Builders of milling cells for foundry patterns, moulds and large foam or timber shapes ask us for a heavy arm that they can bolt down and run.
We are a machine-tool builder and need a six-axis industrial robot arm, supplied with a milling spindle, at 400 a year.

1. It carries 200 kg at the tool flange throughout its travel, with the load's centre up to 250 mm in front of the flange.
2. It reaches 2,400 mm to the wrist centre and serves tables on every side.
3. The three main axes turn at 75°/s or faster with the full load.
4. Milled shapes stay within 1 mm of the drawing.
5. The spindle gives at least 8 kW and 20,000 rpm and takes ISO 30 holders. Customers also fit their own tools, so the flange follows ISO 9409-1-160-6-M10.
6. The arm stays where it is when power fails. If the control fails, it may run into the end of its travel at full speed and load without breaking the arm.
7. It bolts down within a 1.5 m square of floor and weighs no more than 1,800 kg complete. Our truck must lift it: the forks are 160 by 60 mm, 1,000 mm between centres.
8. It runs from our 400 V three-phase cabinet, which holds the drives. The cabinet's cables end in three size 24 B plugs and one 17-pole M23 plug.
9. It works two shifts a day in dust and chips, at 5 to 45 °C.
10. Build cost is at most €35,000 with the spindle. We cut no gears, and no single part may need more than €40,000 of tooling.

The designer's answer:

## What 200 kg does to each axis

The load's centre lies 230 + 250 = 480 mm from the wrist's pitch axis. At full stretch that puts it 2.53 m from the shoulder. The load alone asks 200 × 9.81 × 2.53 = 5.0 kNm there. With the arm's own weight I estimate 10 kNm.

"Gives" is motor torque × ratio × 0.85, or the reducer's limit if lower; A6 is set below both.

| Axis | Needs | Gives, rated / peak |
|---|---|---|
| A1 | turn about 2,900 kg m² (estimate) | 4.6 / 12 kNm |
| A2 | 10 kNm before balancing | 5.4 / 16 kNm |
| A3 | 2.9 kNm of load + about 0.9 of arm | 4.4 / 11 kNm |
| A4, A5 | 200 × 9.81 × 0.48 = 0.94 kNm, plus the hand | 1.4 / 3.0 and 1.2 / 2.8 kNm |
| A6 | no offset asked | 0.9 / 2.5 kNm |

A1's peak torque reaches 86°/s in 2,900 × 1.5 / 12,000 = 0.36 s.

## Links, and where the weight sits

The shoulder stands 350 mm in front of A1. The link arm is 1,050 long and the forearm 1,000, with its axis 55 off the elbow, so the reach is 2,401 mm.

| Choice | Alternative | Why it loses |
|---|---|---|
| Counterbalance on A2 | Larger A2 motor | 10,000 / (236 × 0.85) = 50 Nm against 27, and more than the 7 kNm reducer is rated for |
| Gas and oil cylinder | Coil spring | Rising only from 23 to 31 kN over 198 mm means about 0.8 m of compression |
| Wrist motors behind the elbow | Motors at the wrist | 30 kg moved 1.33 m forward adds 0.39 kNm to A3, most of its margin |
| Cycloidal reducers | Planetary, 3 arcmin of play | 2.1 mm at 2.4 m |

The cost limit settles the first row. With the balance, A1 to A3 share one motor type, 27 Nm and 80 Nm peak. A4 to A6 share another, and A5 and A6 share a reducer type. All gears are bought.

## Balancing the shoulder from both sides

The cylinder has a 63 bore and a 36 rod, so oil acts on 2,099 mm². Two 0.99 litre accumulators are charged to 100 bar. At full forward lean the gas reaches about 145 bar. That pulls 30.5 kN on a 188 mm lever and gives 5.7 kNm, which leaves A2 with 4.3 kNm.

The crank is within 6° of dead centre when the link stands upright, so the pull helps raise the arm from in front and from behind. The price shows at 56° of backward lean with the load held forward. The balance then pushes forward with 27.4 kN × 185 mm = 5.1 kNm, and the weights, on a cautious estimate, take off only about 0.9. A2 must hold 4.2 kNm, or 5.1 × 318/293 − 0.9 = 4.6 with the gas at 45 °C, against a rating of 5.4. In front at 5 °C it holds 10 − 5.7 × 278/293 = 4.6 kNm, and between the two ends, by estimate, never more than 5. A charge of 130 bar would leave A2 only 2.6 kNm in front, but 5.7 behind, or about 6.3 at 45 °C.

## A full turn, with a hard stop

A fixed stop with buffers long enough for the energy would end A1 at about ±145°. The buffers therefore sit on a ring that the column's pin drags 41° each way, which allows ±185°.

At full speed A1 carries ½ × 2,900 × 1.5² = 3.3 kJ. One crush buffer takes 3.6 kJ at 55 kN. The 40 mm pin sees 55 kN × 35 mm = 1.9 kNm, about 300 MPa, hence quenched and tempered 42CrMo4. A2 has crush buffers of its own, which take 2.9 kJ over 36 mm. With the gas at 130 bar the arm would bring them 2.8 kJ by estimate. At 100 bar the balance carries 1.7 kNm less, which over 0.15 rad makes it 3.1 kJ.

To crush, these buffers need 9° beyond A2's limit. The balancer's rod is 400 mm long, which gives its piston room for 14° in front. With 378 mm the piston would strike the head plate after 7°.

## Three drives through one forearm

Belts from the rear motors drive three concentric shafts of 55, 40 and 25 mm. The outer one turns the A4 reducer. The inner two reach A5 and A6 through mitre gears and two more belts in the wrist's side. A6's peak needs about 24.5 Nm at a 28 mm pulley radius, 0.88 kN, against 1.2 kN for the belt.

Each wrist motor slides 4 mm inward to enter its belt and 2 mm outward to tighten it. The main reducers run in oil behind lip seals, for two shifts a day. The wrist reducers run in grease.

## Castings, bar and sheet

At 400 a year, €40,000 of patterns adds €100 to each arm in the first year. A metal die for a link over a metre long would cost several times that, so the large pieces are sand cast. They get draft, 3 mm of stock on machined faces, and openings through which the cores are held and cleaned out.

| Pieces | Material | Process |
|---|---|---|
| Base, column, link arm, wrist fork, swing housing | ductile iron | sand cast, milled |
| Forearm, belt cover, cable boxes | aluminium A356 | sand cast, milled |
| Drive shafts, bearing cartridges, tool flange | C45 | turned; shafts ground |
| Stop pins, crank pin, piston rod | 42CrMo4 | turned, ground |
| Floor plate | S235 | laser cut, tapped |
| Stop ring, balancer brackets | S355 | laser cut, machined |
| Fork pockets | S355 | sawn tube welded to laser-cut plate |
| Shroud, cable fence, shoulder band | DC01 | laser cut, rolled |
| Balancer end plates, motor plate | 6061-T6 | milled or laser cut |
| Balancer covers; retractor lid | HDPE; ABS | sawn pipe; vacuum formed |

The forearm is aluminium because A2 and A3 both carry it. The link arm's waist is 244 by 155 with 11 mm walls. A2's whole peak of 16 kNm would stress it to about 35 MPa, so stiffness governs there. The openings near the hub still need a strain test.

Thirteen M16 screws at 145 mm radius join the link to the A2 reducer. At peak torque each must hold 16 / 0.145 / 13 = 8.5 kN by friction. That takes 71 kN of clamping at a coefficient of 0.12, so tightening is controlled.

The floor plate is 25 mm thick and weighs about 360 kg. At 40 mm the whole would weigh 1.82 t, over the limit.

Motors, reducers, bearings, seals, belts, gears, accumulators, buffers, connectors and the 9 kW, 24,000 rpm spindle are bought.

## Cables past six joints

The A1 motor stands on its axis, so no cable can pass there. One 40 mm conduit rolls in a trough round the base instead, with an 80 mm bend radius. A 52 mm conduit runs through the link arm to the four forearm motors. The 58 mm tool hose runs outside, and a spring retractor with 200 mm of travel takes up its slack at the wrist. Three 24 B sockets and one M23 socket sit at the base's rear.

## Assembly and service

1. Join column, A1 reducer and base, then set them on the plate.
2. Add the A2 reducer, the A1 and A2 motors and the link arm.
3. Build the counterbalance, pin it in its brackets and clamp its eye to the link.
4. Add the forearm, the outermost shaft and the wrist fork, then the two inner shafts, then the hand.
5. Fit belts, wrist motors, flange, spindle and cables; fill, charge with gas and set the zeros.

The shroud's halves come off with the column in place. Crush buffers are renewed after a full-speed hit. Capped windows admit a belt-tension meter.

## Check against the brief

| Need | Verdict |
|---|---|
| 1. 200 kg throughout | Not shown: by estimate A2 holds at most 5 kNm against 5.4, with the gas at 5 to 45 °C, so the sum needs the model's own weights and the motor's rating at 45 °C. The reducers' bearings are to be tested |
| 2. Reach, all sides | Met: 2,401 mm against 2,400, 370° |
| 3. 75°/s | To be tested under load; the ratios give 84 to 86°/s with motors at up to 3,300 rpm. At 75°/s A2's 5 kNm takes 5 × 1.31 / 0.85 = 7.7 kW, so the 4.9 kW motor's short-time curve must be checked |
| 4. 1 mm | To be tested. One arcminute at A1 is already 0.7 mm, and the resolvers on the motors don't see it. Play and bending of all axes must be added up first; above 1 mm, A1 to A3 need encoders at their outputs or stiffer links |
| 5. Spindle, flange | Met: 9 kW against 8, 24,000 rpm against 20,000, ISO 30; standard flange, six M10 on 160 mm |
| 6. Power loss | To be tested. Brakes must hold 5,000 / 236 = 21 Nm on A2, or 42 Nm if the gas is lost; their torque isn't specified yet |
| 6. End stops | Missed on A2, A4 and A6. A4 and A6 have no hard stop, so a runaway can tear the tool hose. Both need buffered hard stops within the turn that the hose allows at the worst position of A4, A5 and A6 together, which has to be worked out. A2 brings 3.1 kJ to buffers that take 2.9, and leaned back the link strikes the counterbalance's head plate about 2.5° past its limit, before they can crush. A2 needs longer crush buffers and the room for their stroke, without loss of travel; how link and counterbalance make that room has to be worked out. The other axes are to be tested, with the drives cut, after three sums. A1's 3.3 kJ against 3.6 needs the model's inertia. A drive that still pushes adds 12 kNm × 0.2 rad = 2.4 kJ there, so the cabinet's stop circuit must be shown to cut it in time. The load alone brings 0.47 kJ to A3's buffers and 0.08 to A5's, which have no energy rating yet |
| 7. Floor, mass | Met: 1,360 mm square against 1,500, about 1,600 kg against 1,800, 450 of it estimated |
| 7. Forks | To be tested. The openings, 208 by 108 and 998 mm apart, take the forks, but the tool hose passes close under one fork, and the balance is unproven: the hose's clearance and the centre of gravity have to be worked out |
| 8. Supply | To be tested. The four sockets match the plugs in size; their contacts must still be matched to the cabinet's |
| 9. Dust, heat, two shifts | To be tested, once the life of reducers, bearings and belts is calculated |
| 10. Cost, tooling | Not costed; no gears are cut in house |

Two more points stay open. One fork pocket sweeps a radius of 828 mm, beyond the floor plate's sides; it must be unbolted once the arm is anchored, so that it can't catch anyone who teaches the arm from beside the plate. With the tool hose fitted, A4 and A6 can't use their full ±350°, so the controller's limits must be set closer than the model's.

Open points, which the model that follows doesn't show yet:

- A2's longer buffers, and room behind for their stroke: they hold up release.
- Stops for A4 and A6: they hold it up too.
- The sums that the table asks for, also due before release.

design.py (build123d, millimetres) builds the pieces and their assembly, and ends with product, the parts list, where each made piece names the folder of its shop programs. Its other words: bodies: what moves as one, the first standing still; joins: how the copies of a body hold; joints: a tree, each at 0 in the pose drawn; stops: copies that meet at the end of a range; loops: pins that close a linkage; couples: gears, screws, belts and cables; followers: pushed along until they touch; springs: their two ends; cables: drawn only; order: each copy with the way it comes from, and how far; show: about six seconds of the product at work; stands: false if it is held, hung or bolted down; mounted: what a wall, door or bench holds; pushed: stays until it is moved on; yearly: how many are made in a year; spec: the ratings, loads, sizes and flows of such a product; drives: what moves each axis; tools: tool points with their payload. Part 1 of 6:

FILE: design.py
"""Six-axis industrial robot, 200 kg at 2400 mm, on its floor plate, with dress pack and milling spindle."""

import math
from bisect import bisect
from collections import namedtuple
from functools import cache
from itertools import accumulate

from build123d import *


# ---------------------------------------------------------------- Axes and pose
SHOULDER_X, SHOULDER_Z = 350, 750
LINK_LENGTH = 1050
FOREARM_LENGTH, FOREARM_DROP = 1000, 55
FLANGE_X = 230
A1, A2, A3, A4 = 23, 13, 33, -15  # A2 from upright, A3 from square to the link arm
PITCH_DOWN = math.radians(A2 + A3)
A5 = -math.degrees(math.atan(math.tan(PITCH_DOWN) / math.cos(math.radians(A4))))  # flange axis level
A6 = -math.degrees(math.asin(math.cos(PITCH_DOWN) * math.sin(math.radians(A4))))  # spindle plumb
LIMITS = {"A1": (-185, 185), "A2": (-56, 90), "A3": (-209, 65), "A4": (-350, 350), "A5": (-125, 125), "A6": (-350, 350)}

# ---------------------------------------------------------------- Fits and shop sizes
STOCK = 3  # on cast faces that are machined
LEAD_IN, RING_LEAD_IN = 0.8, 2  # at 45 degrees, and at 30 where an O-ring enters
TIGHT = 0.02  # a pressed bush or rod over its hole
SHRUNK = 0.05  # the stop pins and the zeroing post go in chilled
SPREAD = 0.09  # a cup or expander plug over its hole
SEAT = 0.01  # k6 under bearings
KEYED = 0.02  # H7 in a keyed hub
HOUSED = 0.025  # N7 round needle cups, and round ball bearings with more than normal clearance
SLIP = 0.01  # H7 round the other ball bearings, which lie between shoulders
CAM_RISE = 3  # of the cams in a wrist reducer over their journals
RUNNING = 0.06
LOCATING = 0.03  # f6 on pins that are pushed in by hand and clamped
PILOT_PLAY = 0.06  # reducers and motors in their H7 seats
A1_PILOT_PLAY = 0.11  # the largest seat is milled to H8
COARSE = {3: 0.5, 4: 0.7, 5: 0.8, 6: 1, 8: 1.25, 10: 1.5, 12: 1.75, 16: 2, 20: 2.5, 24: 3}
CLEAR = {3: 3.4, 4: 4.5, 5: 5.5, 6: 6.6, 8: 9, 10: 11, 12: 13.5, 16: 17.5, 20: 22, 24: 26}
HEAD = {3: 5.5, 4: 7, 5: 8.5, 6: 10, 8: 13, 10: 16, 12: 18, 16: 24, 20: 30, 24: 36}
KEY_W, SMALL_KEY_W = 6, 5
KEY_L, KEY_H, KEY_SUNK = {5: 20, 6: 14}, {5: 5, 6: 4}, {5: 3, 6: 2.5}  # DIN 6885-1, and the low DIN 6885-3 for the tubes' thin walls
CIRCLIPS = {15: (14.3, 1, 2.2), 25: (23.9, 1.2, 3), 40: (37.5, 1.75, 4.4), 55: (52, 2, 5.4), 47: (49.5, 1.75, 4.4), 90: (93.5, 3, 7.6)}  # DIN 471 and 472: groove, thickness, width
PLUG_D, PLUG_PITCH = 12, 1.5  # DIN 908
GAUGE_REACH, LONG_GAUGE_REACH, GAUGE_GAP = 20, 69, 1  # from a zeroing gauge's seat to the face with its notch

# ---------------------------------------------------------------- Bought drive units
# Heights run from the face that the case is screwed down on: pilot below it; flange, case and carrier above.
Reducer = namedtuple("Reducer", "flange_d body_d carrier_d pilot flange case carrier wall screw screws screw_r out_screw out_r out_angles ratio")
A1_GEAR = Reducer(570, 520, 460, 40, 40, 85, 100, 22, 12, 24, 272.5, 16, 200, tuple(range(10, 360, 20)), 201)
A2_GEAR = Reducer(450, 400, 340, 40, 40, 100, 110, 22, 12, 24, 212.5, 16, 145, (*range(-130, -15, 14), 72, 90, 108, 126), 236)
A3_GEAR = Reducer(370, 328, 270, 37, 28, 92, 103, 22, 10, 24, 174.5, 12, 104, tuple(g + k for g in (90, 210, 330) for k in range(-30, 31, 12)), 219)
A4_GEAR = Reducer(230, 190, 164, 30, 40, 52, 60, 9, 8, 16, 105.5, 10, 62, tuple(range(15, 360, 30)), 119)
HAND_GEAR = Reducer(208, 170, 146, 27, 22, 31, 37, 8, 8, 16, 95, 8, 63, tuple(k * 22.5 for k in range(16)), 120)
Motor = namedtuple("Motor", "square length flange pilot_d screw screw_r shaft_d shaft key")
MAIN_MOTOR = Motor(190, 280, 16, 180, 12, 107.5, 38, 80, 10)  # flange FF215 to IEC 60072
WRIST_MOTOR = Motor(130, 172, 12, 110, 8, 72.5, 24, 84, 8)  # 130 servo frame with the long shaft
INPUT_HUB_D, INPUT_STEM_D, INPUT_PINION_D = 55, 35, 34

# ---------------------------------------------------------------- Floor plate and base
PLATE, PLATE_T, PLATE_CORNER = 1360, 25, 60
ANCHOR_SQUARE, ANCHOR_D = 1220, 16
BASE_R, BASE_FLAT, FOOT_Z, LEDGE_Z = 505, 470, 42, 95
FOOT_R, FOOT_SPREAD, FEET = 475, 7, (45, 135, 225, 315)
SHROUD_R, SHROUD_TOP_R, SHROUD_H, SHROUD_T = 439, 399, 202, 2  # inside sizes
SHROUD_LEAN = math.atan2(SHROUD_R - SHROUD_TOP_R, SHROUD_H)
SHROUD_SEAM, SHROUD_GAP, SHROUD_SCREWS = 45, 0.2, (10, 80, 135, 170)  # degrees; its two halves come off with the column in place
A1_SEAT_Z = 325
BASE_TOP = A1_SEAT_Z - A1_GEAR.carrier
STOP_RING_Z, STOP_RING_T, STOP_RING_BORE, STOP_RING_R = 222, 15, 490, 298
STOP_SLOT_R, STOP_SLOTS, STOP_SCREW_D, STOP_SWING = 278, (0, 120, 240), 20, 41
STOP_PIN_R, STOP_PIN_D, STOP_PIN_L, STOP_PIN_FLATS, STOP_PIN_SUNK = 321, 40, 120, 32, 70
A1_BUFFER_D, A1_BUFFER_H, A1_BUFFER_ANGLE = 40, 130, 20
# The A1 cable loop rolls in a smooth trough between shroud, floor liners and a fence that keeps it out of the stop
FENCE_R, FENCE_T, FENCE_Z, FENCE_H, FENCE_RIM, FENCE_SCREWS = 354, 1.5, 116, 182, 16, (10, 80, 170)
LINER_R, LINER_W, LINER_T, LINER_SWEEP, LINER_ANGLES = 393.5, 45, 5, 44, [112.5 - 45 * k for k in range(7)]
LOOP_D, LOOP_BEND, LOOP_LOW_R, LOOP_HIGH_R, LOOP_LOW_END, LOOP_HIGH_END = 40, 80, 390, 379, 141, 124
LOOP_CLAMP_H, LOOP_CLAMP_L, LOOP_CLAMP_THREAD = 31, 44, 10

# ---------------------------------------------------------------- Column
SKIRT_R, SKIRT_Z, SKIRT_TOP, DECK_R, DECK_Z = 440, 304, 320, 345, 385
BARREL_R, A2_SEAT_Y, MOTOR_MOUTH_R = 260, -60, 172
MOTOR_STANDOFF = 80  # from a reducer's seat to its motor's flange
COLUMN_WALL, BARREL_FLAT_X = 11, 117
PLATFORM_X, PLATFORM_Y, PLATFORM_Z, WING_Y = -440, -450, 468, 290
BAND_T, BAND_W, BAND_Y, BAND_FROM, BAND_TO, BAND_SCREW = 2, 78, -42, -50, 135, 40
BUFFER_D, BUFFER_H, A3_BUFFER_R = 30, 45, 218
A2_PIN_R, A2_PIN_ANGLE = 243, 55  # so placed that both lugs stand clear of the barrel's flat
A2_BUFFER_R, A2_BUFFER_D, A2_BUFFER_L, A2_BUFFER_FOOT, A2_LUG_L = 241, 28, 90, 24, 66
POCKET_L, POCKET_W, POCKET_H, POCKET_WALL, POCKET_PLATE_T, POCKET_RISE, POCKET_BOLTS = 380, 220, 120, 6, 15, 125, 150
POCKET_BOLT_Z = 438

# ---------------------------------------------------------------- Counterbalance
TRUNNION_X, BALANCER_Y, TRUNNION_Z = -350, -275, 650
CRANK_X, CRANK_Z = -185, -45
PIN_D, TRUNNION_D, BUSH_D, BUSH_L, PIN_HEAD_T = 40, 30, 34, 40, 6  # 19 MPa in the bushes at the highest pull of 45 kN
BRACKET_T, BRACKET_GAP = 25, 294
END_PLATE, END_CORNER, THICK_PLATE, REAR_PLATE_T = 290, 74, 50, 12
HEAD_AT, REAR_AT = 330, -50  # inner faces, from the trunnions
DRUM_D, DRUM_WALL, TIE_AT = 280, 5, 112
BARREL_D, CYLINDER_D, ROD_D, BARREL_SUNK = 83, 63, 36, 8
ROD_GROUND, ROD_BUSH_BORE = ROD_D - 0.09, ROD_D + 0.05  # the chrome adds 0.03, and pressing closes the bush by 0.04
PISTON_L, ROD_L, ROD_THREAD, EYE_REACH = 46, 400, 27, 68  # the piston stays clear of the head plate up to 14 degrees past A2's front limit
ACCUMULATOR_AT, GALLERY_AT = 88, 22
GAS_LITRES, GAS_BAR, BURST_BAR = 0.99, 100, 400  # each accumulator; charged to 0.9 of the 111 bar of oil with the link upright
SEAL_CONE_L, SEAL_CONE_ANGLE = 4, 20  # lead-in for the lips of piston seal and rod seal
TIE_WASHER_D, TIE_WASHER_T = 30, 6  # DIN 7349; each nut's 37.5 kN bears on the aluminium with 66 MPa
EYE_W, EYE_BALL_W, EYE_BALL_D = 24, 28, 53  # ISO 8133 rod end with a GE 40 bearing
PIN_SHOULDER_D, EYE_SPACER_D = 48, 46

# ---------------------------------------------------------------- Link arm: rows of z, x0, x1, y0, y1, fullness
LINK_ROWS = ((-110, -168, 168, -335, -150, 4), (0, -208, 212, -390, -136, 4.5), (130, -188, 196, -402, -136, 5), (260, -162, 165, -398, -154, 5),
             (500, -138, 138, -385, -182, 5), (780, -122, 122, -345, -190, 5), (920, -124, 124, -314, -202, 5), (1040, -138, 138, -297, -214, 5))
LINK_WALL, LINK_PARTING = 11, -255
HUB_R, HUB_IN, HUB_OUT, HUB_WEB = 238, -125, -245, -203
HEAD_R, HEAD_IN, HEAD_OUT, HEAD_WEB, HEAD_RECESS_R = 160, -208, -305, -245, 124
LUG_IN, LUG_OUT = -305, -378
STRIKER_D, STRIKER_FREE, STRIKER_ROOT_D, STRIKER_PAD_D, STRIKER_PAD_Y = 44, 43, 96, 190, -222  # it flares into a pad inside the wall
HOSE_X, LOW_CLAMP_Y, LOW_CLAMP_Z, HIGH_CLAMP_Y, HIGH_CLAMP_Z = -25, -410, 205, -360, 845

# ---------------------------------------------------------------- Forearm: rows of x, z0, z1, y0, y1, fullness, about axis 4
ARM_REAR, ARM_MOUTH, ARM_SIDE = -221, 600, 112
ARM_ROWS = ((ARM_REAR - STOCK, -177, 277, -95, 95, 7), (-150, -176, 276, -97, 97, 6), (0, -162, 260, -101, 101, 4.5), (150, -138, 215, -106, 106, 3.4),
            (300, -120, 156, -112, 112, 2.5), (440, -117, 126, -116, 116, 2.2), (ARM_MOUTH + STOCK, -117, 117, -117, 117, 2.15))
ARM_WALL, BULKHEAD_X, BULKHEAD_T, A4_BEARING_X = 13, -143, 30, -136
MOTOR_PLATE_T, MOTOR_PLATE_Z = 20, 50
SHELF_Y, SHELF_Z, SHELF_CLAMPS = -118, 140, (240, 330)

# ---------------------------------------------------------------- Wrist: rows of x, z0, z1, y0, y1, fullness, about the wrist centre
FORK_SEAT = ARM_MOUTH + A4_GEAR.carrier - FOREARM_LENGTH
FORK_REAR, NECK_FLOOR, CROSS_X, CROTCH_X, NECK_BORE = FORK_SEAT - 4, -318, -255, -200, 144
FORK_ROWS = ((FORK_REAR - STOCK, -94, 94, -94, 94, 2), (-315, -96, 96, -96, 98, 2.1), (-255, -103, 103, -101, 116, 2.8), (-190, -106, 106, -119, 126, 3.8),
             (-110, -98, 98, -130, 128, 5), (-10, -90, 90, -129, 128, 5.5))
FORK_GAP, NEAR_ARM_Y, FAR_ARM_Y, COVER_H = 103, -136, 135, 45
SWING_R, A5_SEAT_Y, A6_SEAT_X, CARTRIDGE_Y = 104, -63, 168, 98
FLANGE_D, FLANGE_T, FLANGE_PCD, FLANGE_RECESS = 200, 25, 160, 100  # ISO 9409-1-160-6-M10

# ---------------------------------------------------------------- Wrist drive train
Mitre = namedtuple("Mitre", "module teeth width front back hub_d")  # front and back of the hub, from the apex
SMALL_MITRE, LARGE_MITRE = Mitre(2.5, 24, 11, 24, 44, 36), Mitre(3, 32, 15, 48, 63, 48)
WHEEL_HUB_D, WHEEL_HUB_END = 26, 70  # of the large mitre gear on the cross shaft
BELT_PITCH, BELT_T, BELT_W = 8, 2.4, 12  # HTD 8M with carbon cords, good for 1200 N; rated torque pulls 320 to 360 N, peak torque 680 to 880
MOTOR_TEETH, A4_TEETH, A5_TEETH, A6_TEETH, CROSS_TEETH, ROLLER_TEETH = 22, 34, 28, 22, 26, 22
A4_BELT_L, A5_BELT_L, A6_BELT_L, CROSS_BELT_L = 632, 352, 304, 720
PULLEY_W, MOTOR_HUB = 16, 14
APEX = FOREARM_LENGTH + CROSS_X  # the long shafts are measured back from here
A6_PULLEY_AT, A5_PULLEY_AT, A4_PULLEY_AT, A4_SHAFT_AT = 946, 920, 896, 150
THRUST_W, SHIM_T = 4, 1
A4_SHAFT_D, A5_SHAFT_D, A6_SHAFT_D, CROSS_D = 55, 40, 25, 15
CARTRIDGE_D, JOURNAL_D, JOURNAL_W = 70, 100, 15
A6_BELT_Y, A5_BELT_Y, COVER_BEARING_Y, CAP_BEARING_Y, CAP_Y = 120, 141, 163, 77, 100
ROLLER_X, ROLLER_BORE, ROLLER_THROW, ROLLER_H, BELT_DIP = 92, 25, 5, 20, 15  # each eccentric takes up 0.9 to 3.5 of its belt; 2 as drawn
WAVE_D, WAVE_BORE, WAVE_T, WAVE_FITTED, WAVE_FREE = 31, 26, 0.4, 2, 3.5  # the cross shafts float in the cover: 35 to 85 N over 0.6 of tolerance each way
ROLLER_STUD_L = 60
BELT_SLACK, BELT_TAKE_UP = 4, 2  # a wrist motor slides so far in to enter its belt, and so far out to tighten it
SLIDE_NUT_L, SLIDE_NUT_W, SLIDE_NUT_T = 30, 16, 10
NOSE_BEARINGS = (78, 108)
BEARINGS = {"6002": (15, 32, 9), "6202": (15, 35, 11), "6005": (25, 47, 12), "6008": (40, 68, 15), "6011": (55, 90, 18), "61905": (25, 42, 9), "61820": (100, 125, 13)}

# ---------------------------------------------------------------- Tool, dress pack and boxes
ADAPTER_L, SPINDLE_PLATE_T, SPINDLE_AXIS = 135, 20, 82
RING_D, RING_SPLIT, RING_EAR, RING_ARM = 234, 1, 126, 186
RING_T = 16  # it leaves the rear of the flange's rim to the A6 gauge
HOSE_D, CONDUIT_D, CLAMP_H, CLAMP_FOOT, CLAMP_SCREWS, SPACER_H = 58, 52, 60, 12, 66, 45
RIB_H, FITTING_D, FITTING_THREAD = 1.5, 50, 12  # clamps and fittings grip the corrugations by a rib; M50 gland thread
CARRIER_T, COLLAR_T, LUG_T = 10, 12, 1
BOX_REAR, BOX_FRONT, BOX_HALF, BOX_H, BOX_CHAMFER, BOX_TILT, BOX_Y, BOX_Z = -270, 455, 255, 125, 145, 8, 130, 317
TRAY_T, LID_T, LID_DRAFT, POST_H = 4, 3.1, 4, 120  # the lid thins from 5 mm sheet
OUTLET_Y, INLET_Y, OUTLET_Z = -165, 195, 62
GUIDE_Y, GUIDE_Z, GUIDE_D, GUIDE_BLOCK, SLIDER_X, SLIDER_T, SLIDER_TRAVEL = 62, 30, 12, 20, -48, 30, 200
SPRING_D, SPRING_WIRE, SPRING_FREE = 76, 5, 540  # 70 to 250 N; the taut hose inside guides it
JUNCTION_W, JUNCTION_D, JUNCTION_WALL, JUNCTION_LID_T, CABLE_SLOT_V = 240, 100, 7, 4, -48
Case = namedtuple("Case", "height middle screw_rows")
SOCKET_CASE, BOARD_CASE = Case(170, 0, (-1, 1)), Case(280, -55, (-1, 0, 1))  # the second is on the column's rear
SLOT_W, SLOT_H = 130, 36
TERMINALS_V, TERMINALS_Z = -150, 13  # they face the lid, 100 below the entry, so the cores fan out in the open
GASKET_T, GASKET_SQUEEZED = 2, 1.7
BOARD_W, BOARD_H, BOARD_T, BOARD_V, BOARD_Z, BOARD_INSET = 150, 80, 1.6, 22, 18, 5
BOARD_PLUGS = [(18 * axis - 58, -32) for axis in range(6)]
SCREEN_T, SCREEN_SPACER = 1.5, 20


# ================================================================ Frames
WAYS = {"+X": (1, 0, 0), "-X": (-1, 0, 0), "+Y": (0, 1, 0), "-Y": (0, -1, 0), "+Z": (0, 0, 1), "-Z": (0, 0, -1),
        "tilted": (math.sin(math.radians(BOX_TILT)), 0, math.cos(math.radians(BOX_TILT))),
        "band": (math.cos(math.radians(BAND_SCREW)), 0, math.sin(math.radians(BAND_SCREW))),
        **{f"at {a}": (math.cos(math.radians(a)), math.sin(math.radians(a)), 0) for a in range(0, 360, 5) if a % 90},
        **{f"shroud {a}": tuple(Vector(math.cos(SHROUD_LEAN), 0, math.sin(SHROUD_LEAN)).rotate(Axis.Z, a)) for a in range(0, 360, 5)}}


def on(way, x=0, y=0, z=0):
    """The plane through a point that faces that way; its x is the frame's x, or y where it faces along x."""
    normal = Vector(WAYS[way])
    return Plane((x, y, z), (0, 1, 0) if way[1] == "X" else Vector(1, 0, 0) - normal * normal.X, normal)


def point(frame, *xyz):
    return tuple((frame * Pos(*xyz)).position) if xyz else tuple(frame.position)


def heading(frame, *xyz):
    return tuple((frame * Pos(*xyz)).position - frame.position)


def polar(r, angle):
    return r * math.cos(math.radians(angle)), r * math.sin(math.radians(angle))


def up(z):
    return Pos(0, 0, z)


FLIP = Rot(180, 0, 0)
FLOOR = Rot(0, 0, -90)  # at A1 = 0 the arm points to -y
BASE = FLOOR * up(PLATE_T)
COLUMN = BASE * Rot(0, 0, A1)
LINK = COLUMN * Pos(SHOULDER_X, 0, SHOULDER_Z) * Rot(0, A2, 0)
ARM = LINK * up(LINK_LENGTH) * Rot(0, A3, 0) * up(-FOREARM_DROP)
WRIST = ARM * Pos(FOREARM_LENGTH, 0, 0) * Rot(A4, 0, 0)
SWING = WRIST * Rot(0, A5, 0)
FLANGE = SWING * Pos(FLANGE_X, 0, 0) * Rot(A6, 0, 0)
TOOL = FLANGE * on("+X").location
SPINDLE = FLANGE * Pos(ADAPTER_L + SPINDLE_PLATE_T + SPINDLE_AXIS, 0, 0)
BOX_ON_ARM = Pos(0, BOX_Y, BOX_Z) * Rot(0, BOX_TILT, 0)
RETRACTOR = ARM * BOX_ON_ARM

CRANK = Vector(point(COLUMN.inverse() * LINK, CRANK_X, 0, CRANK_Z)) - Vector(TRUNNION_X, 0, TRUNNION_Z)
BALANCER = COLUMN * Plane((TRUNNION_X, BALANCER_Y, TRUNNION_Z), (0, 1, 0), CRANK).location  # z along the rod, x along the trunnions
ROD = BALANCER * up(CRANK.length - EYE_REACH - ROD_L)

BOX_ON_BASE = Plane((-BASE_FLAT, 0, 90), (0, -1, 0), (-1, 0, 0)).location
BOX_ON_COLUMN = Plane((PLATFORM_X - 8, 200, 570), (0, -1, 0), (-1, 0, 0)).location
SOCKET_BOX, BOARD_BOX = BASE * BOX_ON_BASE, COLUMN * BOX_ON_COLUMN
POCKETS = (Pos(-275, PLATFORM_Y, POCKET_BOLT_Z), Pos(90, WING_Y + 8, POCKET_BOLT_Z) * Rot(0, 0, 180))
BRACKETS = [on("-Y", TRUNNION_X, BALANCER_Y + side * (BRACKET_GAP + BRACKET_T) / 2 + BRACKET_T / 2, TRUNNION_Z).location for side in (-1, 1)]
SKIRT_CLAMPS = [Rot(0, 0, angle) * Pos(418, 0, SKIRT_TOP + 4) * Rot(0, 0, 90) for angle in (-17, 45)]
DECK_CLAMP = Pos(262, -160, DECK_Z + 2) * Rot(0, 0, -105)
LINK_PADS = [Plane((HOSE_X, y, z), (0, 0, 1), (0, -1, 0)).location for y, z in ((LOW_CLAMP_Y, LOW_CLAMP_Z), (HIGH_CLAMP_Y, HIGH_CLAMP_Z))]
ARM_CLAMPS = [Pos(x, SHELF_Y, SHELF_Z) * Rot(0, 0, 90) for x in SHELF_CLAMPS]
BOX_FEET = [Pos(x, -BOX_Y, -SPACER_H - CARRIER_T) * Rot(0, 0, turn) for x, turn in ((-165, 90), (70, 0))]
DISTRIBUTOR = on("+Y", 240, ARM_SIDE + 6, 20).location


# ================================================================ Modelling helpers
ADD, CUT = Mode.ADD, Mode.SUBTRACT


def outline(plane, corners):
    """A sketch through corners (u, v), or (u, v, radius) where one is rounded."""
    with BuildSketch(plane) as sketch:
        Polygon(*[c[:2] for c in corners], align=None)
        for u, v, radius in (c for c in corners if len(c) == 3 and c[2]):
            fillet(sketch.vertices().sort_by_distance((u, v, 0))[0], radius)
    return sketch.sketch


def oblong(w, h, radius=0, u=0, v=0):
    return [(u + a * w / 2, v + b * h / 2, radius) for a, b in ((-1, -1), (1, -1), (1, 1), (-1, 1))]


def pear(plane, r0, distance, r1):
    """A sketch round two circles, the second at that distance along x."""
    angle = math.degrees(math.acos((r0 - r1) / distance))
    (u0, v0), (u1, v1) = polar(r0, angle), polar(r1, angle)
    with BuildSketch(plane) as sketch:
        with BuildLine():
            ThreePointArc((u0, v0), (-r0, 0), (u0, -v0))
            Line((u0, -v0), (distance + u1, -v1))
            ThreePointArc((distance + u1, -v1), (distance + r1, 0), (distance + u1, v1))
            Line((distance + u1, v1), (u0, v0))
        make_face()
    return sketch.sketch


def prism(plane, corners, height, mode=ADD, taper=0):
    extrude(outline(plane, corners), height, dir=plane.z_dir, taper=taper, mode=mode)


def turned(profile, plane=Plane.XY, mode=ADD):
    """Revolves corners (r, z) about the plane's normal."""
    revolve(outline(Plane(plane.origin, plane.x_dir, -plane.y_dir), profile), Axis(plane.origin, plane.z_dir), mode=mode)


def disc(d, z0, z1, plane=Plane.XY, mode=ADD, hole=0):
    turned([(hole / 2, z0), (d / 2, z0), (d / 2, z1), (hole / 2, z1)], plane, mode)


def boss(plane, d, depth, edge=2):
    """A drafted cast boss whose top lies on the plane."""
    turned([(0, -depth), (d / 2 + depth / 20, -depth), (d / 2, 0, edge), (0, 0)], plane)


def cast_pad(place, w, h, depth):
    """A drafted pad with machining stock, under a foot that stands at that place."""
    prism(Plane(place * up(STOCK - depth)), oblong(w + depth / 10, h + depth / 10, 8), depth, taper=2.5)


def ear(plane, angle, root, tip, depth):
    """A cast ear that reaches from one radius out to a gauge or its notch; its top lies on the plane."""
    extrude(pear(Plane(plane.location * Rot(0, 0, angle) * Pos(root, 0)), 20, tip - root, 11), depth, dir=-plane.z_dir)


def cushion(plane, corners, height, edge):
    """A prism with the edges of both ends rounded."""
    with BuildPart() as part:
        prism(plane, corners, height)
        ends = part.faces().filter_by(plane)
        fillet([e for f in ends for e in f.edges()], edge)
    return part.part


def section(x, y0, y1, z0, z1, n, mid):
    """A link's outline across x; n is 2 for an ellipse, 6 for nearly square. Both halves have draft from the parting at z = mid."""
    y, half, edges = (y0 + y1) / 2, (y1 - y0) / 2, []
    for high in (z1 - mid, z0 - mid):
        lean = math.tan(math.radians(3)) * abs(high)
        turns = [k * math.pi / 400 for k in range(401)]
        rise = [abs(math.sin(t)) ** (2 / n) if 0 < k < 400 else 0 for k, t in enumerate(turns)]
        fine = [Vector(x, y + (half - lean * r) * math.copysign(abs(math.cos(t)) ** (2 / n), math.cos(t)), mid + high * r) for t, r in zip(turns, rise)]
        run = [0, *accumulate((b - a).length for a, b in zip(fine, fine[1:]))]
        spots = [(bisect(run, s := run[-1] * k / 12) - 1, s) for k in range(1, 12)]
        points = [fine[0], *(fine[i] + (fine[i + 1] - fine[i]) * ((s - run[i]) / (run[i + 1] - run[i])) for i, s in spots), fine[-1]]
        ways = [Vector(0, -lean, way * high).normalized() * (run[-1] / 12) for way in (1, -1)]
        edges.append(Edge.make_spline(points, ways, parameters=list(range(13)), scale=False))
    return Wire(edges)


def evened(rows, count=14):
    """Rows at even steps, on curves that pass through the given ones without overshoot."""
    rates = [[(v - u) / (b[0] - a[0]) for u, v in zip(a, b)] for a, b in zip(rows, rows[1:])]
    slopes = [rates[0], *([2 * p * q / (p + q) if p * q > 0 else 0 for p, q in zip(a, b)] for a, b in zip(rates, rates[1:])), rates[-1]]
    for i in range(count):
        x = rows[0][0] + (rows[-1][0] - rows[0][0]) * i / (count - 1)
        k = min(bisect([r[0] for r in rows], x), len(rows) - 1) - 1
        h = rows[k + 1][0] - rows[k][0]
        t = (x - rows[k][0]) / h
        yield [(1 + 2 * t) * (1 - t) ** 2 * a + t * (1 - t) ** 2 * h * p + t * t * (3 - 2 * t) * b + t * t * (t - 1) * h * q
               for a, b, p, q in zip(rows[k], rows[k + 1], slopes[k], slopes[k + 1])]


def lofted(rows, plane, mid=0, wall=0):
    """The smooth body through the rows, or with a wall the room inside it."""
    return Solid.make_loft([plane * section(x, u0 + wall, u1 - wall, v0 + wall, v1 - wall, n, mid) for x, u0, u1, v0, v1, n in evened(rows)])


ALONG_Z = Plane((0, 0, 0), (0, 0, 1), (0, 1, 0))  # rows run along z; across them x, then y
ALONG_X = Plane((0, 0, 0), (1, 0, 0), (0, 1, 0))  # rows run along x; across them -z, then y


def along_x(rows, wall=0):
    return lofted([(x, -z1, -z0, y0, y1, n) for x, z0, z1, y0, y1, n in rows], ALONG_X, wall=wall)


# ================================================================ Machined features
class Spots(namedtuple("Spots", "way points")):
    """Points on a face, and the way that the face looks."""

    def out(self, distance):
        return Spots(self.way, [tuple(Vector(p) + Vector(WAYS[self.way]) * distance) for p in self.points])

    def behind(self, thickness=0):
        """The same holes, seen from the other side of a wall."""
        return Spots({"+": "-", "-": "+"}[self.way[0]] + self.way[1], self.out(-thickness).points)

    def under(self, *places):
        """The same holes in the piece that carries copies at those places."""
        normal = Vector(heading(places[0], *WAYS[self.way]))
        return Spots(max(WAYS, key=lambda w: normal.dot(Vector(WAYS[w]))), [point(place, *p) for place in places for p in self.points])

    def places(self, frame=Location()):
        return [frame * on(self.way, *p).location for p in self.points]


def at(way, *points):
    return Spots(way, list(points))


def circle(r, angles, z=0):
    """Holes on a circle: at those angles, or so many evenly spaced."""
    angles = [(k + 0.5) * 360 / angles for k in range(angles)] if isinstance(angles, int) else angles
    return at("+Z", *[(*polar(r, a), z) for a in angles])


def grid(w, h, z=0, u=0, v=0):
    return at("+Z", *[(a, b, z) for a, b, _ in oblong(w, h, 0, u, v)])


CENTRE = at("+Z", (0, 0, 0))
Feature = namedtuple("Feature", "kind name at d depth above inner pitch size turn beyond sealed mouth", defaults=(0, 0, 0, 0, 0, None, 0, 0, False, 0))


def faced(name, spots, d, above=STOCK + 1, inner=0):
    return Feature("face", name, spots, d, 0, above, inner)


def milled(name, spots, w, h, above=STOCK + 1, turn=0):
    return Feature("pad", name, spots, 22, 0, above, size=(w, h), turn=turn)


def slotted(name, spots, w, length, above, turn=0):
    return Feature("key", name, spots, w, 0, above, size=(w, length), turn=turn)


def bored(name, spots, d, depth, sealed=False):
    return Feature("bore", name, spots, d, depth, sealed=sealed)


def lead_in(f):
    """Width of the chamfer at a bore's mouth, and its angle to the bore."""
    return (RING_LEAD_IN, 30) if f.sealed else (LEAD_IN, 45)


def drilled(name, spots, d, depth, above=0):
    return Feature("drill", name, spots, d, depth, above)


def countersunk(name, spots, d, depth, mouth):
    return Feature("drill", name, spots, d, depth, mouth=mouth)


def reamed(name, spots, d, depth, beyond=1):
    return Feature("ream", name, spots, d, depth, beyond=beyond)


def sunk(name, spots, d, above):
    return Feature("sink", name, spots, d, 0, above)


def tapped(name, spots, d, depth, pitch=None):
    return Feature("tap", name, spots, d, depth, pitch=pitch or COARSE[d])


def ring_groove(spots, bore):
    groove, thickness, _ = CIRCLIPS[bore]
    return Feature("groove", "circlip groove", spots, groove, 0, thickness + 0.1)


def pilot_hole(f):
    """Diameter and depth of the hole that is drilled before a tap or reamer."""
    return (round(f.d - f.pitch + 0.01, 1), f.depth + 2 * f.pitch) if f.kind == "tap" else (f.d - 0.3, f.depth + f.beyond)


def cutter(f):
    """What a feature takes away, about its own point."""
    r = f.d / 2
    with BuildPart() as part:
        if f.kind == "pad":
            prism(Plane.XY.rotated((0, 0, f.turn)), oblong(*f.size, r), f.above)
        elif f.kind == "key":
            extrude(pear(Plane(Rot(0, 0, f.turn + 90) * Pos(r - f.size[1] / 2, 0)), r, f.size[1] - f.d, r), f.above)
        elif f.kind == "bore" and f.mouth:
            disc(f.d, -f.depth, 0)
        elif f.kind == "bore":
            width, angle = lead_in(f)
            turned([(0, -f.depth), (r, -f.depth), (r, -width / math.tan(math.radians(angle))), (r + width, 0), (0, 0)])
        elif f.kind in ("tap", "ream"):
            d, depth = pilot_hole(f)
            turned([(0, -depth - 0.18 * d), *dict.fromkeys([(d / 2, -depth), (d / 2, -f.depth)]), (r, -f.depth), (r, 0), (0, 0)])
        elif f.kind == "drill":
            turned([(0, -f.depth - 0.18 * f.d), (r, -f.depth), *([(r, r - f.mouth / 2), (f.mouth / 2, 0)] if f.mouth else [(r, f.above)]), (0, f.above)])
        else:
            disc(f.d, 0, f.above, hole=f.inner)
    return part.part.solid()


def machine(features):
    for f in features:
        tool = cutter(f)
        add([place * tool for place in f.at.places()], mode=CUT, clean=False)


def pulley_r(teeth):
    return teeth * BELT_PITCH / (2 * math.pi) - 0.69


def belt_centres(length, teeth):
    """How far a motor stands from the shaft that it drives by a belt of that length."""
    spans, step = length - BELT_PITCH * (teeth + MOTOR_TEETH) / 2, pulley_r(teeth) - pulley_r(MOTOR_TEETH)
    return round((spans + math.sqrt(spans**2 - 8 * step**2)) / 4, 1)


def case_holes(gear):
    return circle(gear.screw_r, gear.screws)


def carrier_holes(gear):
    return circle(gear.out_r, gear.out_angles, gear.carrier)


def motor_holes(motor):
    return circle(motor.screw_r, 4).behind()


def case_seat(name, gear, place, above=STOCK + 1):
    return [faced(f"{name} case face", CENTRE.under(place), gear.flange_d + 6, above),
            bored(f"{name} case pilot", CENTRE.under(place), gear.body_d, gear.pilot + 1, sealed=True),
            tapped(f"{name} case screws", case_holes(gear).under(place), gear.screw, 2 * gear.screw + 4)]


def motor_seat(name, motor, place):
    return [milled(f"{name} motor face", CENTRE.behind().under(place), motor.square + 8, motor.square + 8, 12),
            bored(f"{name} motor pilot", CENTRE.behind().under(place), motor.pilot_d, 5),
            tapped(f"{name} motor screws", motor_holes(motor).under(place), motor.screw, 23)]


def clamp_seat(name, place, turn, depth=16):
    return [milled(f"{name} pad", CENTRE.under(place), 110, 56, turn=turn), tapped(f"{name} screws", CLAMP_HOLES.under(place), 8, depth)]


def gauge_seat(spots):
    return tapped("gauge cartridge", spots, 10, 20)


def zero_notch(spots):
    """The gauge's pin is deepest in its cone when the axis stands at zero"""
    return drilled("zeroing notch", spots, 5, 0.5)


def earth_seat(spots):
    return [sunk("earth lug seat", spots, 34, 6), tapped("earth screw", spots, 6, 11)]


def plug_seat(spots, wall, above=8):
    return [sunk("oil plug seat", spots, 20, above), drilled("oil way", spots, PLUG_D - PLUG_PITCH, wall), tapped("oil plug", spots, PLUG_D, 13, PLUG_PITCH)]


CLAMP_HOLES = at("+Z", (-CLAMP_SCREWS / 2, 0, 0), (CLAMP_SCREWS / 2, 0, 0))
JUNCTION_HOLES = grid(170, 22, v=-51)
CABLE_SLOT = at("+Z", (0, CABLE_SLOT_V, 0))
POCKET_HOLES = at("-Y", (-POCKET_BOLTS / 2, 0, 0), (POCKET_BOLTS / 2, 0, 0))
BRACKET_FOOT = PLATFORM_Z - TRUNNION_Z
BRACKET_HOLES = at("+Y", *[(x, BRACKET_FOOT, BRACKET_T / 2) for x in (-64, 176, 204)])

BRACKET_PINS = at("+Y", *[(x, BRACKET_FOOT, BRACKET_T / 2) for x in (40, 105)])  # they take the counterbalance's pull
TRUNNION_PIN_HOLES = circle(25, (0, 120, 240))

# Each reducer's place in the link that holds its case, and in the link on its carrier
A1_PLACE = on("-Z", 0, 0, A1_SEAT_Z).location
A2_CASE, A2_CARRIER = on("-Y", SHOULDER_X, A2_SEAT_Y, SHOULDER_Z).location, on("-Y", 0, A2_SEAT_Y, 0).location
A3_CASE, A3_CARRIER = on("-Y", 0, -ARM_SIDE, FOREARM_DROP).location, on("-Y", 0, -ARM_SIDE, LINK_LENGTH).location
A4_CASE, A4_CARRIER = on("+X", ARM_MOUTH).location, on("+X", ARM_MOUTH - FOREARM_LENGTH).location
A5_PLACE = on("-Y", 0, A5_SEAT_Y, 0).location
A6_CASE, A6_CARRIER = on("+X", A6_SEAT_X).location, on("+X", A6_SEAT_X - FLANGE_X).location
A1_MOTOR, A2_MOTOR = A1_PLACE * up(-MOTOR_STANDOFF) * Rot(0, 0, 180), A2_CASE * up(-MOTOR_STANDOFF) * Rot(0, 0, 180)
A3_MOTOR = A3_CASE * up(-2 * ARM_SIDE)
A4_MOTOR_Z, A5_MOTOR_Z, A6_MOTOR_Z = belt_centres(A4_BELT_L, A4_TEETH), -belt_centres(A5_BELT_L, A5_TEETH), belt_centres(A6_BELT_L, A6_TEETH)
A4_MOTOR, A5_MOTOR, A6_MOTOR = (on("+X", ARM_REAR - MOTOR_PLATE_T, 0, z).location for z in (A4_MOTOR_Z, A5_MOTOR_Z, A6_MOTOR_Z))

# Where each zeroing gauge meets its notch: radius and angle about the axis
A1_ZERO, A2_ZERO, A3_ZERO, A4_ZERO, A5_ZERO = (458, 117), (251, 144), (230, -90), (134, -45), (120, 90)
A1_NOTCH, A2_NOTCH, A3_NOTCH, A4_NOTCH, A5_NOTCH = (at("+Z", (*polar(*zero), z)) for zero, z in (
    (A1_ZERO, SKIRT_TOP - GAUGE_REACH), (A2_ZERO, BUFFER_H + 1), (A3_ZERO, 15), (A4_ZERO, FORK_REAR + FOREARM_LENGTH - ARM_MOUTH), (A5_ZERO, CARTRIDGE_Y)))
A6_NOTCH_X = 204


# ================================================================ Base frame
FOOT_BOLTS = circle(FOOT_R, [a + side * FOOT_SPREAD for a in FEET for side in (-1, 1)], FOOT_Z)
FOOT_PINS = circle(FOOT_R, FEET[:3:2])
SHROUD_PLACES = [Rot(0, 0, SHROUD_SEAM + turn) * up(LEDGE_Z + 0.5) for turn in (0, 180)]
RIM_H = 18
RIM = [(SHROUD_R - 0.4 - z * math.tan(SHROUD_LEAN), LEDGE_Z + z) for z in (STOCK, RIM_H)]  # the shroud is screwed to it
HEM_HOLES = [at("shroud 0", (SHROUD_R - RIM_H / 2 * math.tan(SHROUD_LEAN), 0, RIM_H / 2)).under(Rot(0, 0, angle)) for angle in SHROUD_SCREWS]
SHROUD_HOLES = [spot for place in SHROUD_PLACES for hole in HEM_HOLES if (spot := hole.under(place)).way != "shroud 180"]  # none behind the socket box
FENCE_PLACES = [Rot(0, 0, SHROUD_SEAM + turn) * up(FENCE_Z) for turn in (0, 180)]
FENCE_HEM = [at("+X", (FENCE_R, 0, FENCE_RIM / 2)).under(Rot(0, 0, angle)) for angle in FENCE_SCREWS]
FENCE_HOLES = [hole.under(place) for place in FENCE_PLACES for hole in FENCE_HEM]
LOOP_FLOOR = LEDGE_Z + 1
LINERS, LINER_HOLES = [Rot(0, 0, angle) * up(LOOP_FLOOR) for angle in LINER_ANGLES], circle(LINER_R, (-9, 9))
LOOP_CLAMP_HOLES = at("+Z", (0, -13, 0), (0, 13, 0))
LOW_LOOP_CLAMP = Rot(0, 0, LOOP_LOW_END) * Pos(LOOP_LOW_R, 0, LOOP_FLOOR)
HIGH_LOOP_CLAMP = Rot(0, 0, LOOP_HIGH_END) * Pos(LOOP_HIGH_R, 0, SKIRT_Z) * FLIP
LOW_CLAMP_HEADS, HIGH_CLAMP_HEADS = LOOP_CLAMP_HOLES.behind(13).under(LOW_LOOP_CLAMP), LOOP_CLAMP_HOLES.behind(SKIRT_TOP - SKIRT_Z).under(HIGH_LOOP_CLAMP)
STOP_SCREWS = circle(STOP_SLOT_R, STOP_SLOTS, STOP_RING_Z)
ZERO_POST_SEAT, ZERO_POST_STEM = at("+Z", (*polar(*A1_ZERO), LEDGE_Z)), 16
BASE_WEB = 25
A1_CARRIER_HEADS = carrier_holes(A1_GEAR).under(A1_PLACE).out(BASE_WEB)
A1_DRAIN = at("-Z", (0, 0, BASE_TOP - BASE_WEB))
A1_DRAIN_OUTLET = at("-X", (-BASE_FLAT, 150, 20))  # a hose leads the oil here from under the web
BASE_DRAINS = circle(392, FEET, 82).behind()  # they also screw it to the table
BASE_WINDOW = [(-416, -70, 25), (-315, -70, 25), (-272, 190, 25), (-372, 190, 25), (-416, 60, 200)]  # where the cables rise into the loop
BASE_PROFILE = [(BASE_R, -STOCK), (BASE_R - 1, 35, 8), (452, LEDGE_Z + STOCK, 4), *RIM, (423, LEDGE_Z + RIM_H, 3), (421, LOOP_FLOOR, 5),
                (364, LOOP_FLOOR, 8), (FENCE_R + STOCK - 1, FENCE_Z + FENCE_RIM, 3), (345, FENCE_Z + FENCE_RIM, 5), (296, STOP_RING_Z + STOCK, 4), (252, STOP_RING_Z + STOCK),
                (249, BASE_TOP + 7 + STOCK), (226, BASE_TOP + 7 + STOCK), (224, BASE_TOP + STOCK), (172, BASE_TOP + STOCK), (169, BASE_TOP - 8, 4), (0, BASE_TOP - 8), (0, BASE_TOP - BASE_WEB - 2),
                (298, BASE_TOP - BASE_WEB - 2, 12), (357, 83, 18), (432, 83, 14), (434, 33, 6), (458, 33, 10), (459, -STOCK)]
BASE_FEATURES = [
    faced("sole", at("-Z", (0, 0, 0)), 2 * BASE_R + 10),
    sunk("A1 carrier screw seats", A1_CARRIER_HEADS, 26, 4),
    *plug_seat(A1_DRAIN, BASE_WEB + 4, 4),
    drilled("drain holes", BASE_DRAINS, 7, 16, 3),
    faced("crown", at("+Z", (0, 0, BASE_TOP + 7)), 510),
    bored("A1 carrier pilot", at("+Z", (0, 0, BASE_TOP + 7)), A1_GEAR.carrier_d, 7),
    faced("stop ring track", at("+Z", (0, 0, STOP_RING_Z)), 610, 14, STOP_RING_BORE - 0.4),
    faced("shroud ledge", at("+Z", (0, 0, LEDGE_Z)), 920, inner=2 * SHROUD_R - 2.4),
    *[milled("foot", circle(FOOT_R + 12, [a], FOOT_Z), 78, 172, turn=a) for a in FEET],
    drilled("A1 carrier screws", A1_CARRIER_HEADS.behind(BASE_WEB), CLEAR[16], BASE_WEB + 3),
    sunk("foot bolts", FOOT_BOLTS.out(-FOOT_Z - 0.5), CLEAR[24], FOOT_Z + 1),
    sunk("locating pins", circle(FOOT_R, FEET, -0.5), 20.2, FOOT_Z + 1),
    tapped("stop ring screws", STOP_SCREWS, 16, 30),
    sunk("zeroing post seat", ZERO_POST_SEAT, 38, 4),
    reamed("zeroing post", ZERO_POST_SEAT, ZERO_POST_STEM, 31),
    faced("fence seat", at("+Z", (0, 0, FENCE_Z)), 2 * FENCE_R + 66, FENCE_RIM + 1, 2 * FENCE_R - 0.4),
    drilled("loop clamp screws", LOW_CLAMP_HEADS, 7, 15),
    milled("socket box face", at("-X", (-BASE_FLAT, 0, 40)), 400, 100, 6),
    *plug_seat(A1_DRAIN_OUTLET, 44)[1:],
    milled("cable slot", CABLE_SLOT.under(BOX_ON_BASE).out(-42), SLOT_W, SLOT_H, 43),
    tapped("socket box screws", JUNCTION_HOLES.under(BOX_ON_BASE), 8, 16)]
BASE_DRILLING = [*[tapped("shroud screw", spot, 6, 20) for spot in SHROUD_HOLES], *[tapped("fence screw", spot, 6, 22) for spot in FENCE_HOLES],
                 tapped("liner screws", LINER_HOLES.under(*LINERS), 5, 15)]


@cache
def base_casting():
    with BuildPart() as part:
        turned(BASE_PROFILE)
        prism(on("+Z", z=-STOCK), oblong(2 * BASE_FLAT + 6, 2 * BASE_FLAT + 2, u=-2), 300, Mode.INTERSECT, taper=1.5)
        prism(on("+Z", z=60), BASE_WINDOW, 110, CUT)
        with BuildPart():  # a rib on each side of a foot
            for angle in FEET:
                prism(on("+Z", z=36).rotated((0, 0, angle)), oblong(70, 216, 0, FOOT_R - 2), 70, taper=4)
            turned([(445, 36), (BASE_R - 3, 36), (BASE_R - 3.5, 50, 6), (456, LEDGE_Z + STOCK), (445, LEDGE_Z + STOCK)], mode=Mode.INTERSECT)
        boss(on("+Z", *ZERO_POST_SEAT.out(2).points[0]), 34, 30)
        for angle in FEET:
            prism(on("+Z", z=FOOT_Z + STOCK).rotated((0, 0, angle)), oblong(82, 176, 12, FOOT_R + 12), 60, CUT, -2)
            for side in (-1, 1):
                boss(on("-Z", *polar(FOOT_R - 6, angle + side * FOOT_SPREAD), -STOCK), 52, 39, 0)
    return part.part


def make_base_frame():
    with BuildPart() as part:
        add(base_casting())
        machine(BASE_FEATURES + BASE_DRILLING)
    return part.part


# ================================================================ Rotating column
SHOULDER = on("+Y", SHOULDER_X, 0, SHOULDER_Z)
NECK_SIDE = [(120, 200), (408, 200), (408, 470, 150), (575, 640, 70), (400, 860, 70), (120, 860, 70)]
NECK_ROOM = [(131, 200), (397, 200), (397, 475, 160), (545, 628, 56), (392, 846, 56), (131, 846, 56)]
WING_SIDE = [(PLATFORM_X, 200), (235, 200), (235, 960, 60), (-120, 715, 500), (PLATFORM_X, 660, 45)]
WING_ROOM = [(PLATFORM_X + 12, 200), (224, 200), (224, 938, 48), (-115, 705, 510), (PLATFORM_X + 12, 651, 33)]
RAMP_SIDE = [(PLATFORM_X + 2, 200), (150, 200), (150, 312), (10, 312, 160), (-150, 455, 50), (PLATFORM_X + 2, 455, 14)]
RAMP_ROOM = [(PLATFORM_X + 16, 200), (-20, 200), (-20, 320), (-156, 441, 40), (PLATFORM_X + 16, 441, 12)]
A2_STOP_STEP = 16.3  # degrees from the pin at its limit to the buffer's middle, and from there to the lug's

A2_STOPS = [(A2_PIN_ANGLE - limit + side * A2_STOP_STEP, side) for limit, side in zip(LIMITS["A2"], (1, -1))]
A2_LUGS = [A2_CASE * Rot(0, 0, angle + side * A2_STOP_STEP) * Pos(A2_PIN_R, 0) for angle, side in A2_STOPS]
A2_BUFFERS = [A2_CASE * Rot(0, 0, angle) * Pos(A2_BUFFER_R, 0) * Rot(0, 0, 90 * side) for angle, side in A2_STOPS]  # x runs from the pin to the lug
A2_BUFFER_HOLE = at("+Z", ((A2_BUFFER_L - A2_BUFFER_FOOT) / 2, 0, 0))
BAND_HOLES = [at(way, (SHOULDER_X, BAND_Y - 8, SHOULDER_Z)).out(BARREL_R) for way in ("+Z", "band", "+X")]
A1_STOP = at("-Z", (STOP_PIN_R, 0, SKIRT_Z - 40))
A1_FILL = at("+Z", (*polar(190, -75), DECK_Z - 1))
A2_PLUGS = at("+Y", *[(SHOULDER_X, 2, SHOULDER_Z + side * 146) for side in (-1, 1)])
A1_GAUGE = A1_NOTCH.out(GAUGE_REACH)
NECK_Y, NECK_W, NECK_COVE = 128, 182, 16
CONDUIT_MOUTH = (290, NECK_Y - NECK_W, DECK_Z + 2 + CLAMP_H)
HOSE_MOUTH = (-300, WING_Y, 520)
SKIRT_WINDOW = [(-195, 273, 10), (-295, 273, 14), (-343, 210, 100), (-376, 140, 20), (-285, 140, 20)]
A1_LEAD_MOUTH = (-190, 120, 610)
COLUMN_FEATURES = [
    *case_seat("A1", A1_GEAR, A1_PLACE),
    sunk("stop pin seat", A1_STOP, 52, 6),
    bored("stop pin", A1_STOP, STOP_PIN_D, STOP_PIN_SUNK),
    *motor_seat("A1", MAIN_MOTOR, A1_MOTOR),
    bored("A1 seal", CENTRE.behind().out(-5).under(A1_MOTOR), 72, 12),
    *plug_seat(A1_FILL, 20),
    milled("bracket pads", at("+Y", (70, BRACKET_FOOT, BRACKET_T / 2)).under(*BRACKETS), 340, 60),
    tapped("bracket screws", BRACKET_HOLES.under(*BRACKETS), 12, 24),
    reamed("bracket dowels", BRACKET_PINS.under(*BRACKETS), 12, 21),
    *case_seat("A2", A2_GEAR, A2_CASE),
    *[milled("A2 buffer seat", at("+Z", (-2, 0, 0)).under(place), 56, A2_BUFFER_L + 4, BUFFER_H + STOCK + 1, angle) for place, (angle, _) in zip(A2_BUFFERS, A2_STOPS)],
    tapped("A2 buffers", A2_BUFFER_HOLE.under(*A2_BUFFERS), 10, 20),
    sunk("A2 notch pad", CENTRE.out(BUFFER_H + 1).under(A2_LUGS[0]), 76, 3),
    zero_notch(A2_NOTCH.under(A2_CASE)),
    *motor_seat("A2", MAIN_MOTOR, A2_MOTOR),
    bored("A2 seal", CENTRE.behind().out(-5).under(A2_MOTOR), 72, 12),
    *plug_seat(A2_PLUGS, 22),
    *[milled("fork pocket pad", at("-Y", (0, 0, 0)).under(place), 230, 76) for place in POCKETS],
    *[tapped("fork pocket bolts", POCKET_HOLES.under(place), 20, 35) for place in POCKETS],
    milled("board box face", CABLE_SLOT.under(BOX_ON_COLUMN), 230, 100),
    milled("cable slot", CABLE_SLOT.under(BOX_ON_COLUMN).out(-42), SLOT_W, SLOT_H, 43),
    tapped("board box screws", JUNCTION_HOLES.under(BOX_ON_COLUMN), 8, 16)]
COLUMN_DRILLING = [gauge_seat(A1_GAUGE), tapped("hose clamp screws", CLAMP_HOLES.under(*SKIRT_CLAMPS, DECK_CLAMP), 8, 26),
                   *[tapped("band screw", spot, 6, 14) for spot in BAND_HOLES], drilled("loop clamp screws", HIGH_CLAMP_HEADS, 7, SKIRT_TOP - SKIRT_Z + 2)]


def flare(inset):
    """The cone in which the rear of the column widens upward from the skirt."""
    foot, knee = 432 - 1.5 * inset, 505 - 1.5 * inset
    return [(0, SKIRT_Z + 2 - inset), (foot, SKIRT_Z + 2 - inset), (foot, SKIRT_TOP - 2), (knee, 412), *([(knee, 446)] if inset else []), (680, 436 + 2 * inset), (680, 1100), (0, 1100)]


def column_room():
    with BuildPart() as part:
        turned([(0, 4), (BARREL_R - 21, 4), (BARREL_R - 12, 13), (BARREL_R - 12, 113, 50), (191, 187), (MOTOR_MOUTH_R, 187), (MOTOR_MOUTH_R, 205), (MOTOR_MOUTH_R + 45, 310), (0, 310)], SHOULDER)
        split(bisect_by=on("+X", BARREL_FLAT_X + COLUMN_WALL))
        add(cushion(on("-Y", y=WING_Y - COLUMN_WALL), WING_ROOM, 170 - 2 * COLUMN_WALL, 18))
        add(cushion(on("-Y", y=NECK_Y - COLUMN_WALL), NECK_ROOM, NECK_W - 2 * COLUMN_WALL, 38))
        add(cushion(on("-Y", y=WING_Y - 20), RAMP_ROOM, WING_Y - PLATFORM_Y - 38, 8))
        turned(flare(COLUMN_WALL), mode=Mode.INTERSECT)
    return part.part


def neck_blend():
    """The neck runs out into the skirt in a cove."""
    (rear, _), (front, _) = NECK_SIDE[:2]
    length, middle = front - rear - 1, (front + rear) / 2
    with BuildPart() as part:
        prism(on("+Z", z=SKIRT_TOP - 6.5), oblong(length + 34, NECK_W + 33, 66.5, middle, NECK_Y - NECK_W / 2), 6)
        prism(on("+Z", z=SKIRT_TOP - 0.5), oblong(length, NECK_W - 1, 49.5, middle, NECK_Y - NECK_W / 2), NECK_COVE + 4)
        fillet(part.edges(Select.LAST).group_by(Axis.Z)[0], NECK_COVE)
    return part.part


@cache
def column_casting():
    with BuildPart() as part:
        # Shoulder barrel with a flat that lets the A1 motor past; wing, neck and rear platform; all hollowed as one
        turned([(0, A2_SEAT_Y - STOCK), (BARREL_R, A2_SEAT_Y - STOCK), (BARREL_R, 118, 60), (196, 200, 14), (0, 200)], SHOULDER)
        split(bisect_by=on("+X", BARREL_FLAT_X))
        add(cushion(on("-Y", y=WING_Y), WING_SIDE, 170, 30))
        add(cushion(on("-Y", y=NECK_Y), NECK_SIDE, NECK_W, 50))
        add(neck_blend())
        add(cushion(on("-Y", y=WING_Y - 4), RAMP_SIDE, WING_Y - PLATFORM_Y - 7, 10))
        turned(flare(0), mode=Mode.INTERSECT)
        add(column_room(), mode=CUT)
        # Wall between the A2 reducer and its motor, and the lugs that back the buffers
        with BuildPart():
            disc(2 * BARREL_R - 17, A2_SEAT_Y, 4, SHOULDER)
            for place, height in zip(A2_LUGS, (BUFFER_H + STOCK, BUFFER_H)):
                prism(Plane(place * up(1)), oblong(28, A2_LUG_L, 4), height - 1)
            split(bisect_by=on("+X", BARREL_FLAT_X + 5))
        boss(SHOULDER.offset(A2_SEAT_Y + MOTOR_STANDOFF + STOCK), 256, 22)
        turned([(0, -70), (A2_GEAR.body_d / 2 - STOCK, -70), (A2_GEAR.body_d / 2 - STOCK, -17), (A2_GEAR.body_d / 2 - 6, -14), (31, -14), (31, 30), (0, 30)], SHOULDER, CUT)
        # Skirt, deck and the well of the A1 reducer
        turned([(0, SKIRT_Z), (SKIRT_R - 2, SKIRT_Z), (SKIRT_R, SKIRT_Z + 2), (SKIRT_R - 1, SKIRT_TOP, 7), (DECK_R + 10, SKIRT_TOP, 16), (DECK_R, DECK_Z, 12), (132, DECK_Z, 6),
                (128, A1_SEAT_Z + MOTOR_STANDOFF + STOCK), (0, A1_SEAT_Z + MOTOR_STANDOFF + STOCK)])
        turned([(0, 290), (340, 290), (332.5, 362), (326, 368), (298, 368), (291, 362), (286, A1_SEAT_Z - STOCK), (A1_GEAR.body_d / 2 - STOCK, A1_SEAT_Z - STOCK),
                (A1_GEAR.body_d / 2 - STOCK - 1, 367), (A1_GEAR.body_d / 2 - 6, 369), (31, 369), (31, 420), (0, 420)], mode=CUT)
        for way, height, taper in (("-Z", 50, 2), ("+Z", 62, 4.5)):
            prism(on(way, STOP_PIN_R - 1.5, 0, SKIRT_Z + 8), oblong(62, 100, 28), height, taper=taper)
        ear(on("+Z", z=SKIRT_TOP), A1_ZERO[1], SKIRT_R - 14, A1_ZERO[0], SKIRT_TOP - SKIRT_Z)
        # Pads
        for place in BRACKETS:
            cast_pad(Pos(point(place, 70, BRACKET_FOOT, BRACKET_T / 2)), 302, 26, 46)
        for place in POCKETS:
            cast_pad(place * on("-Y").location, 200, 46, 50)
        for place in SKIRT_CLAMPS:
            cast_pad(place * up(-STOCK), 92, 38, 14)
        cast_pad(DECK_CLAMP * up(-STOCK), 92, 38, 14)
        cast_pad(BOX_ON_COLUMN * Pos(0, CABLE_SLOT_V), 200, 66, 40)
        # Cable ways
        prism(on("+Z", z=290), SKIRT_WINDOW, 100, CUT)
        disc(CONDUIT_D + 8, -40, 20, on("-Y", *CONDUIT_MOUTH), CUT)
        disc(HOSE_D + 8, -30, 20, on("+Y", *HOSE_MOUTH), CUT)
        disc(70, -30, 20, on("-Y", *A1_LEAD_MOUTH), CUT)
    return part.part


def make_column():
    with BuildPart() as part:
        add(column_casting())
        machine(COLUMN_FEATURES + COLUMN_DRILLING)
    return part.part


# ================================================================ Link arm
ELBOW = on("+Y", z=LINK_LENGTH)
LINK_MOUTH = [(-126, -300), (-126, -5, 60), (-50, 62, 90), (95, 30, 200), (270, -150), (270, -300)]
EYE_SLOT = [(-330, -300), (-100, -300), (-100, 5, 40), (-205, 70, 40), (-330, 270)]
A2_CARRIER_HEADS = carrier_holes(A2_GEAR).under(A2_CARRIER).out(31)
DRIVER_HOLES, DRIVER_HOLE_D = Spots("-Y", [p for p in A2_CARRIER_HEADS.points if p[2] > 0]), 26
A3_CARRIER_HEADS = carrier_holes(A3_GEAR).under(A3_CARRIER).out(22)
CRANK_PIN_OUT, CRANK_PIN_IN = LUG_IN - 40, HUB_OUT + 16
CRANK_FACE, EYE_SEAT, CRANK_FLOOR = (at("-Y", (CRANK_X, y, CRANK_Z)) for y in (CRANK_PIN_OUT, HUB_OUT, CRANK_PIN_IN + 1))
LINK_BOSSES = at("-Y", *[(x, y, z) for x in (-48, 48) for y, z in ((-399, 365), (-390, 510))])
A2_GAUGE = A2_NOTCH.out(LONG_GAUGE_REACH).under(A2_CARRIER)
A3_LUG = circle(A3_BUFFER_R, [-90], A3_NOTCH.points[0][2]).behind().under(A3_CARRIER)
CONDUIT_PLATE, CONDUIT_PLATE_T = on("-Z", 0, HUB_OUT, 78).location, 8
CONDUIT_PLATE_HOLES, CONDUIT_PLATE_EYE = at("+Z", (-22, 17, 0), (42, 17, 0)), at("+Z", (-4, 78, 0))
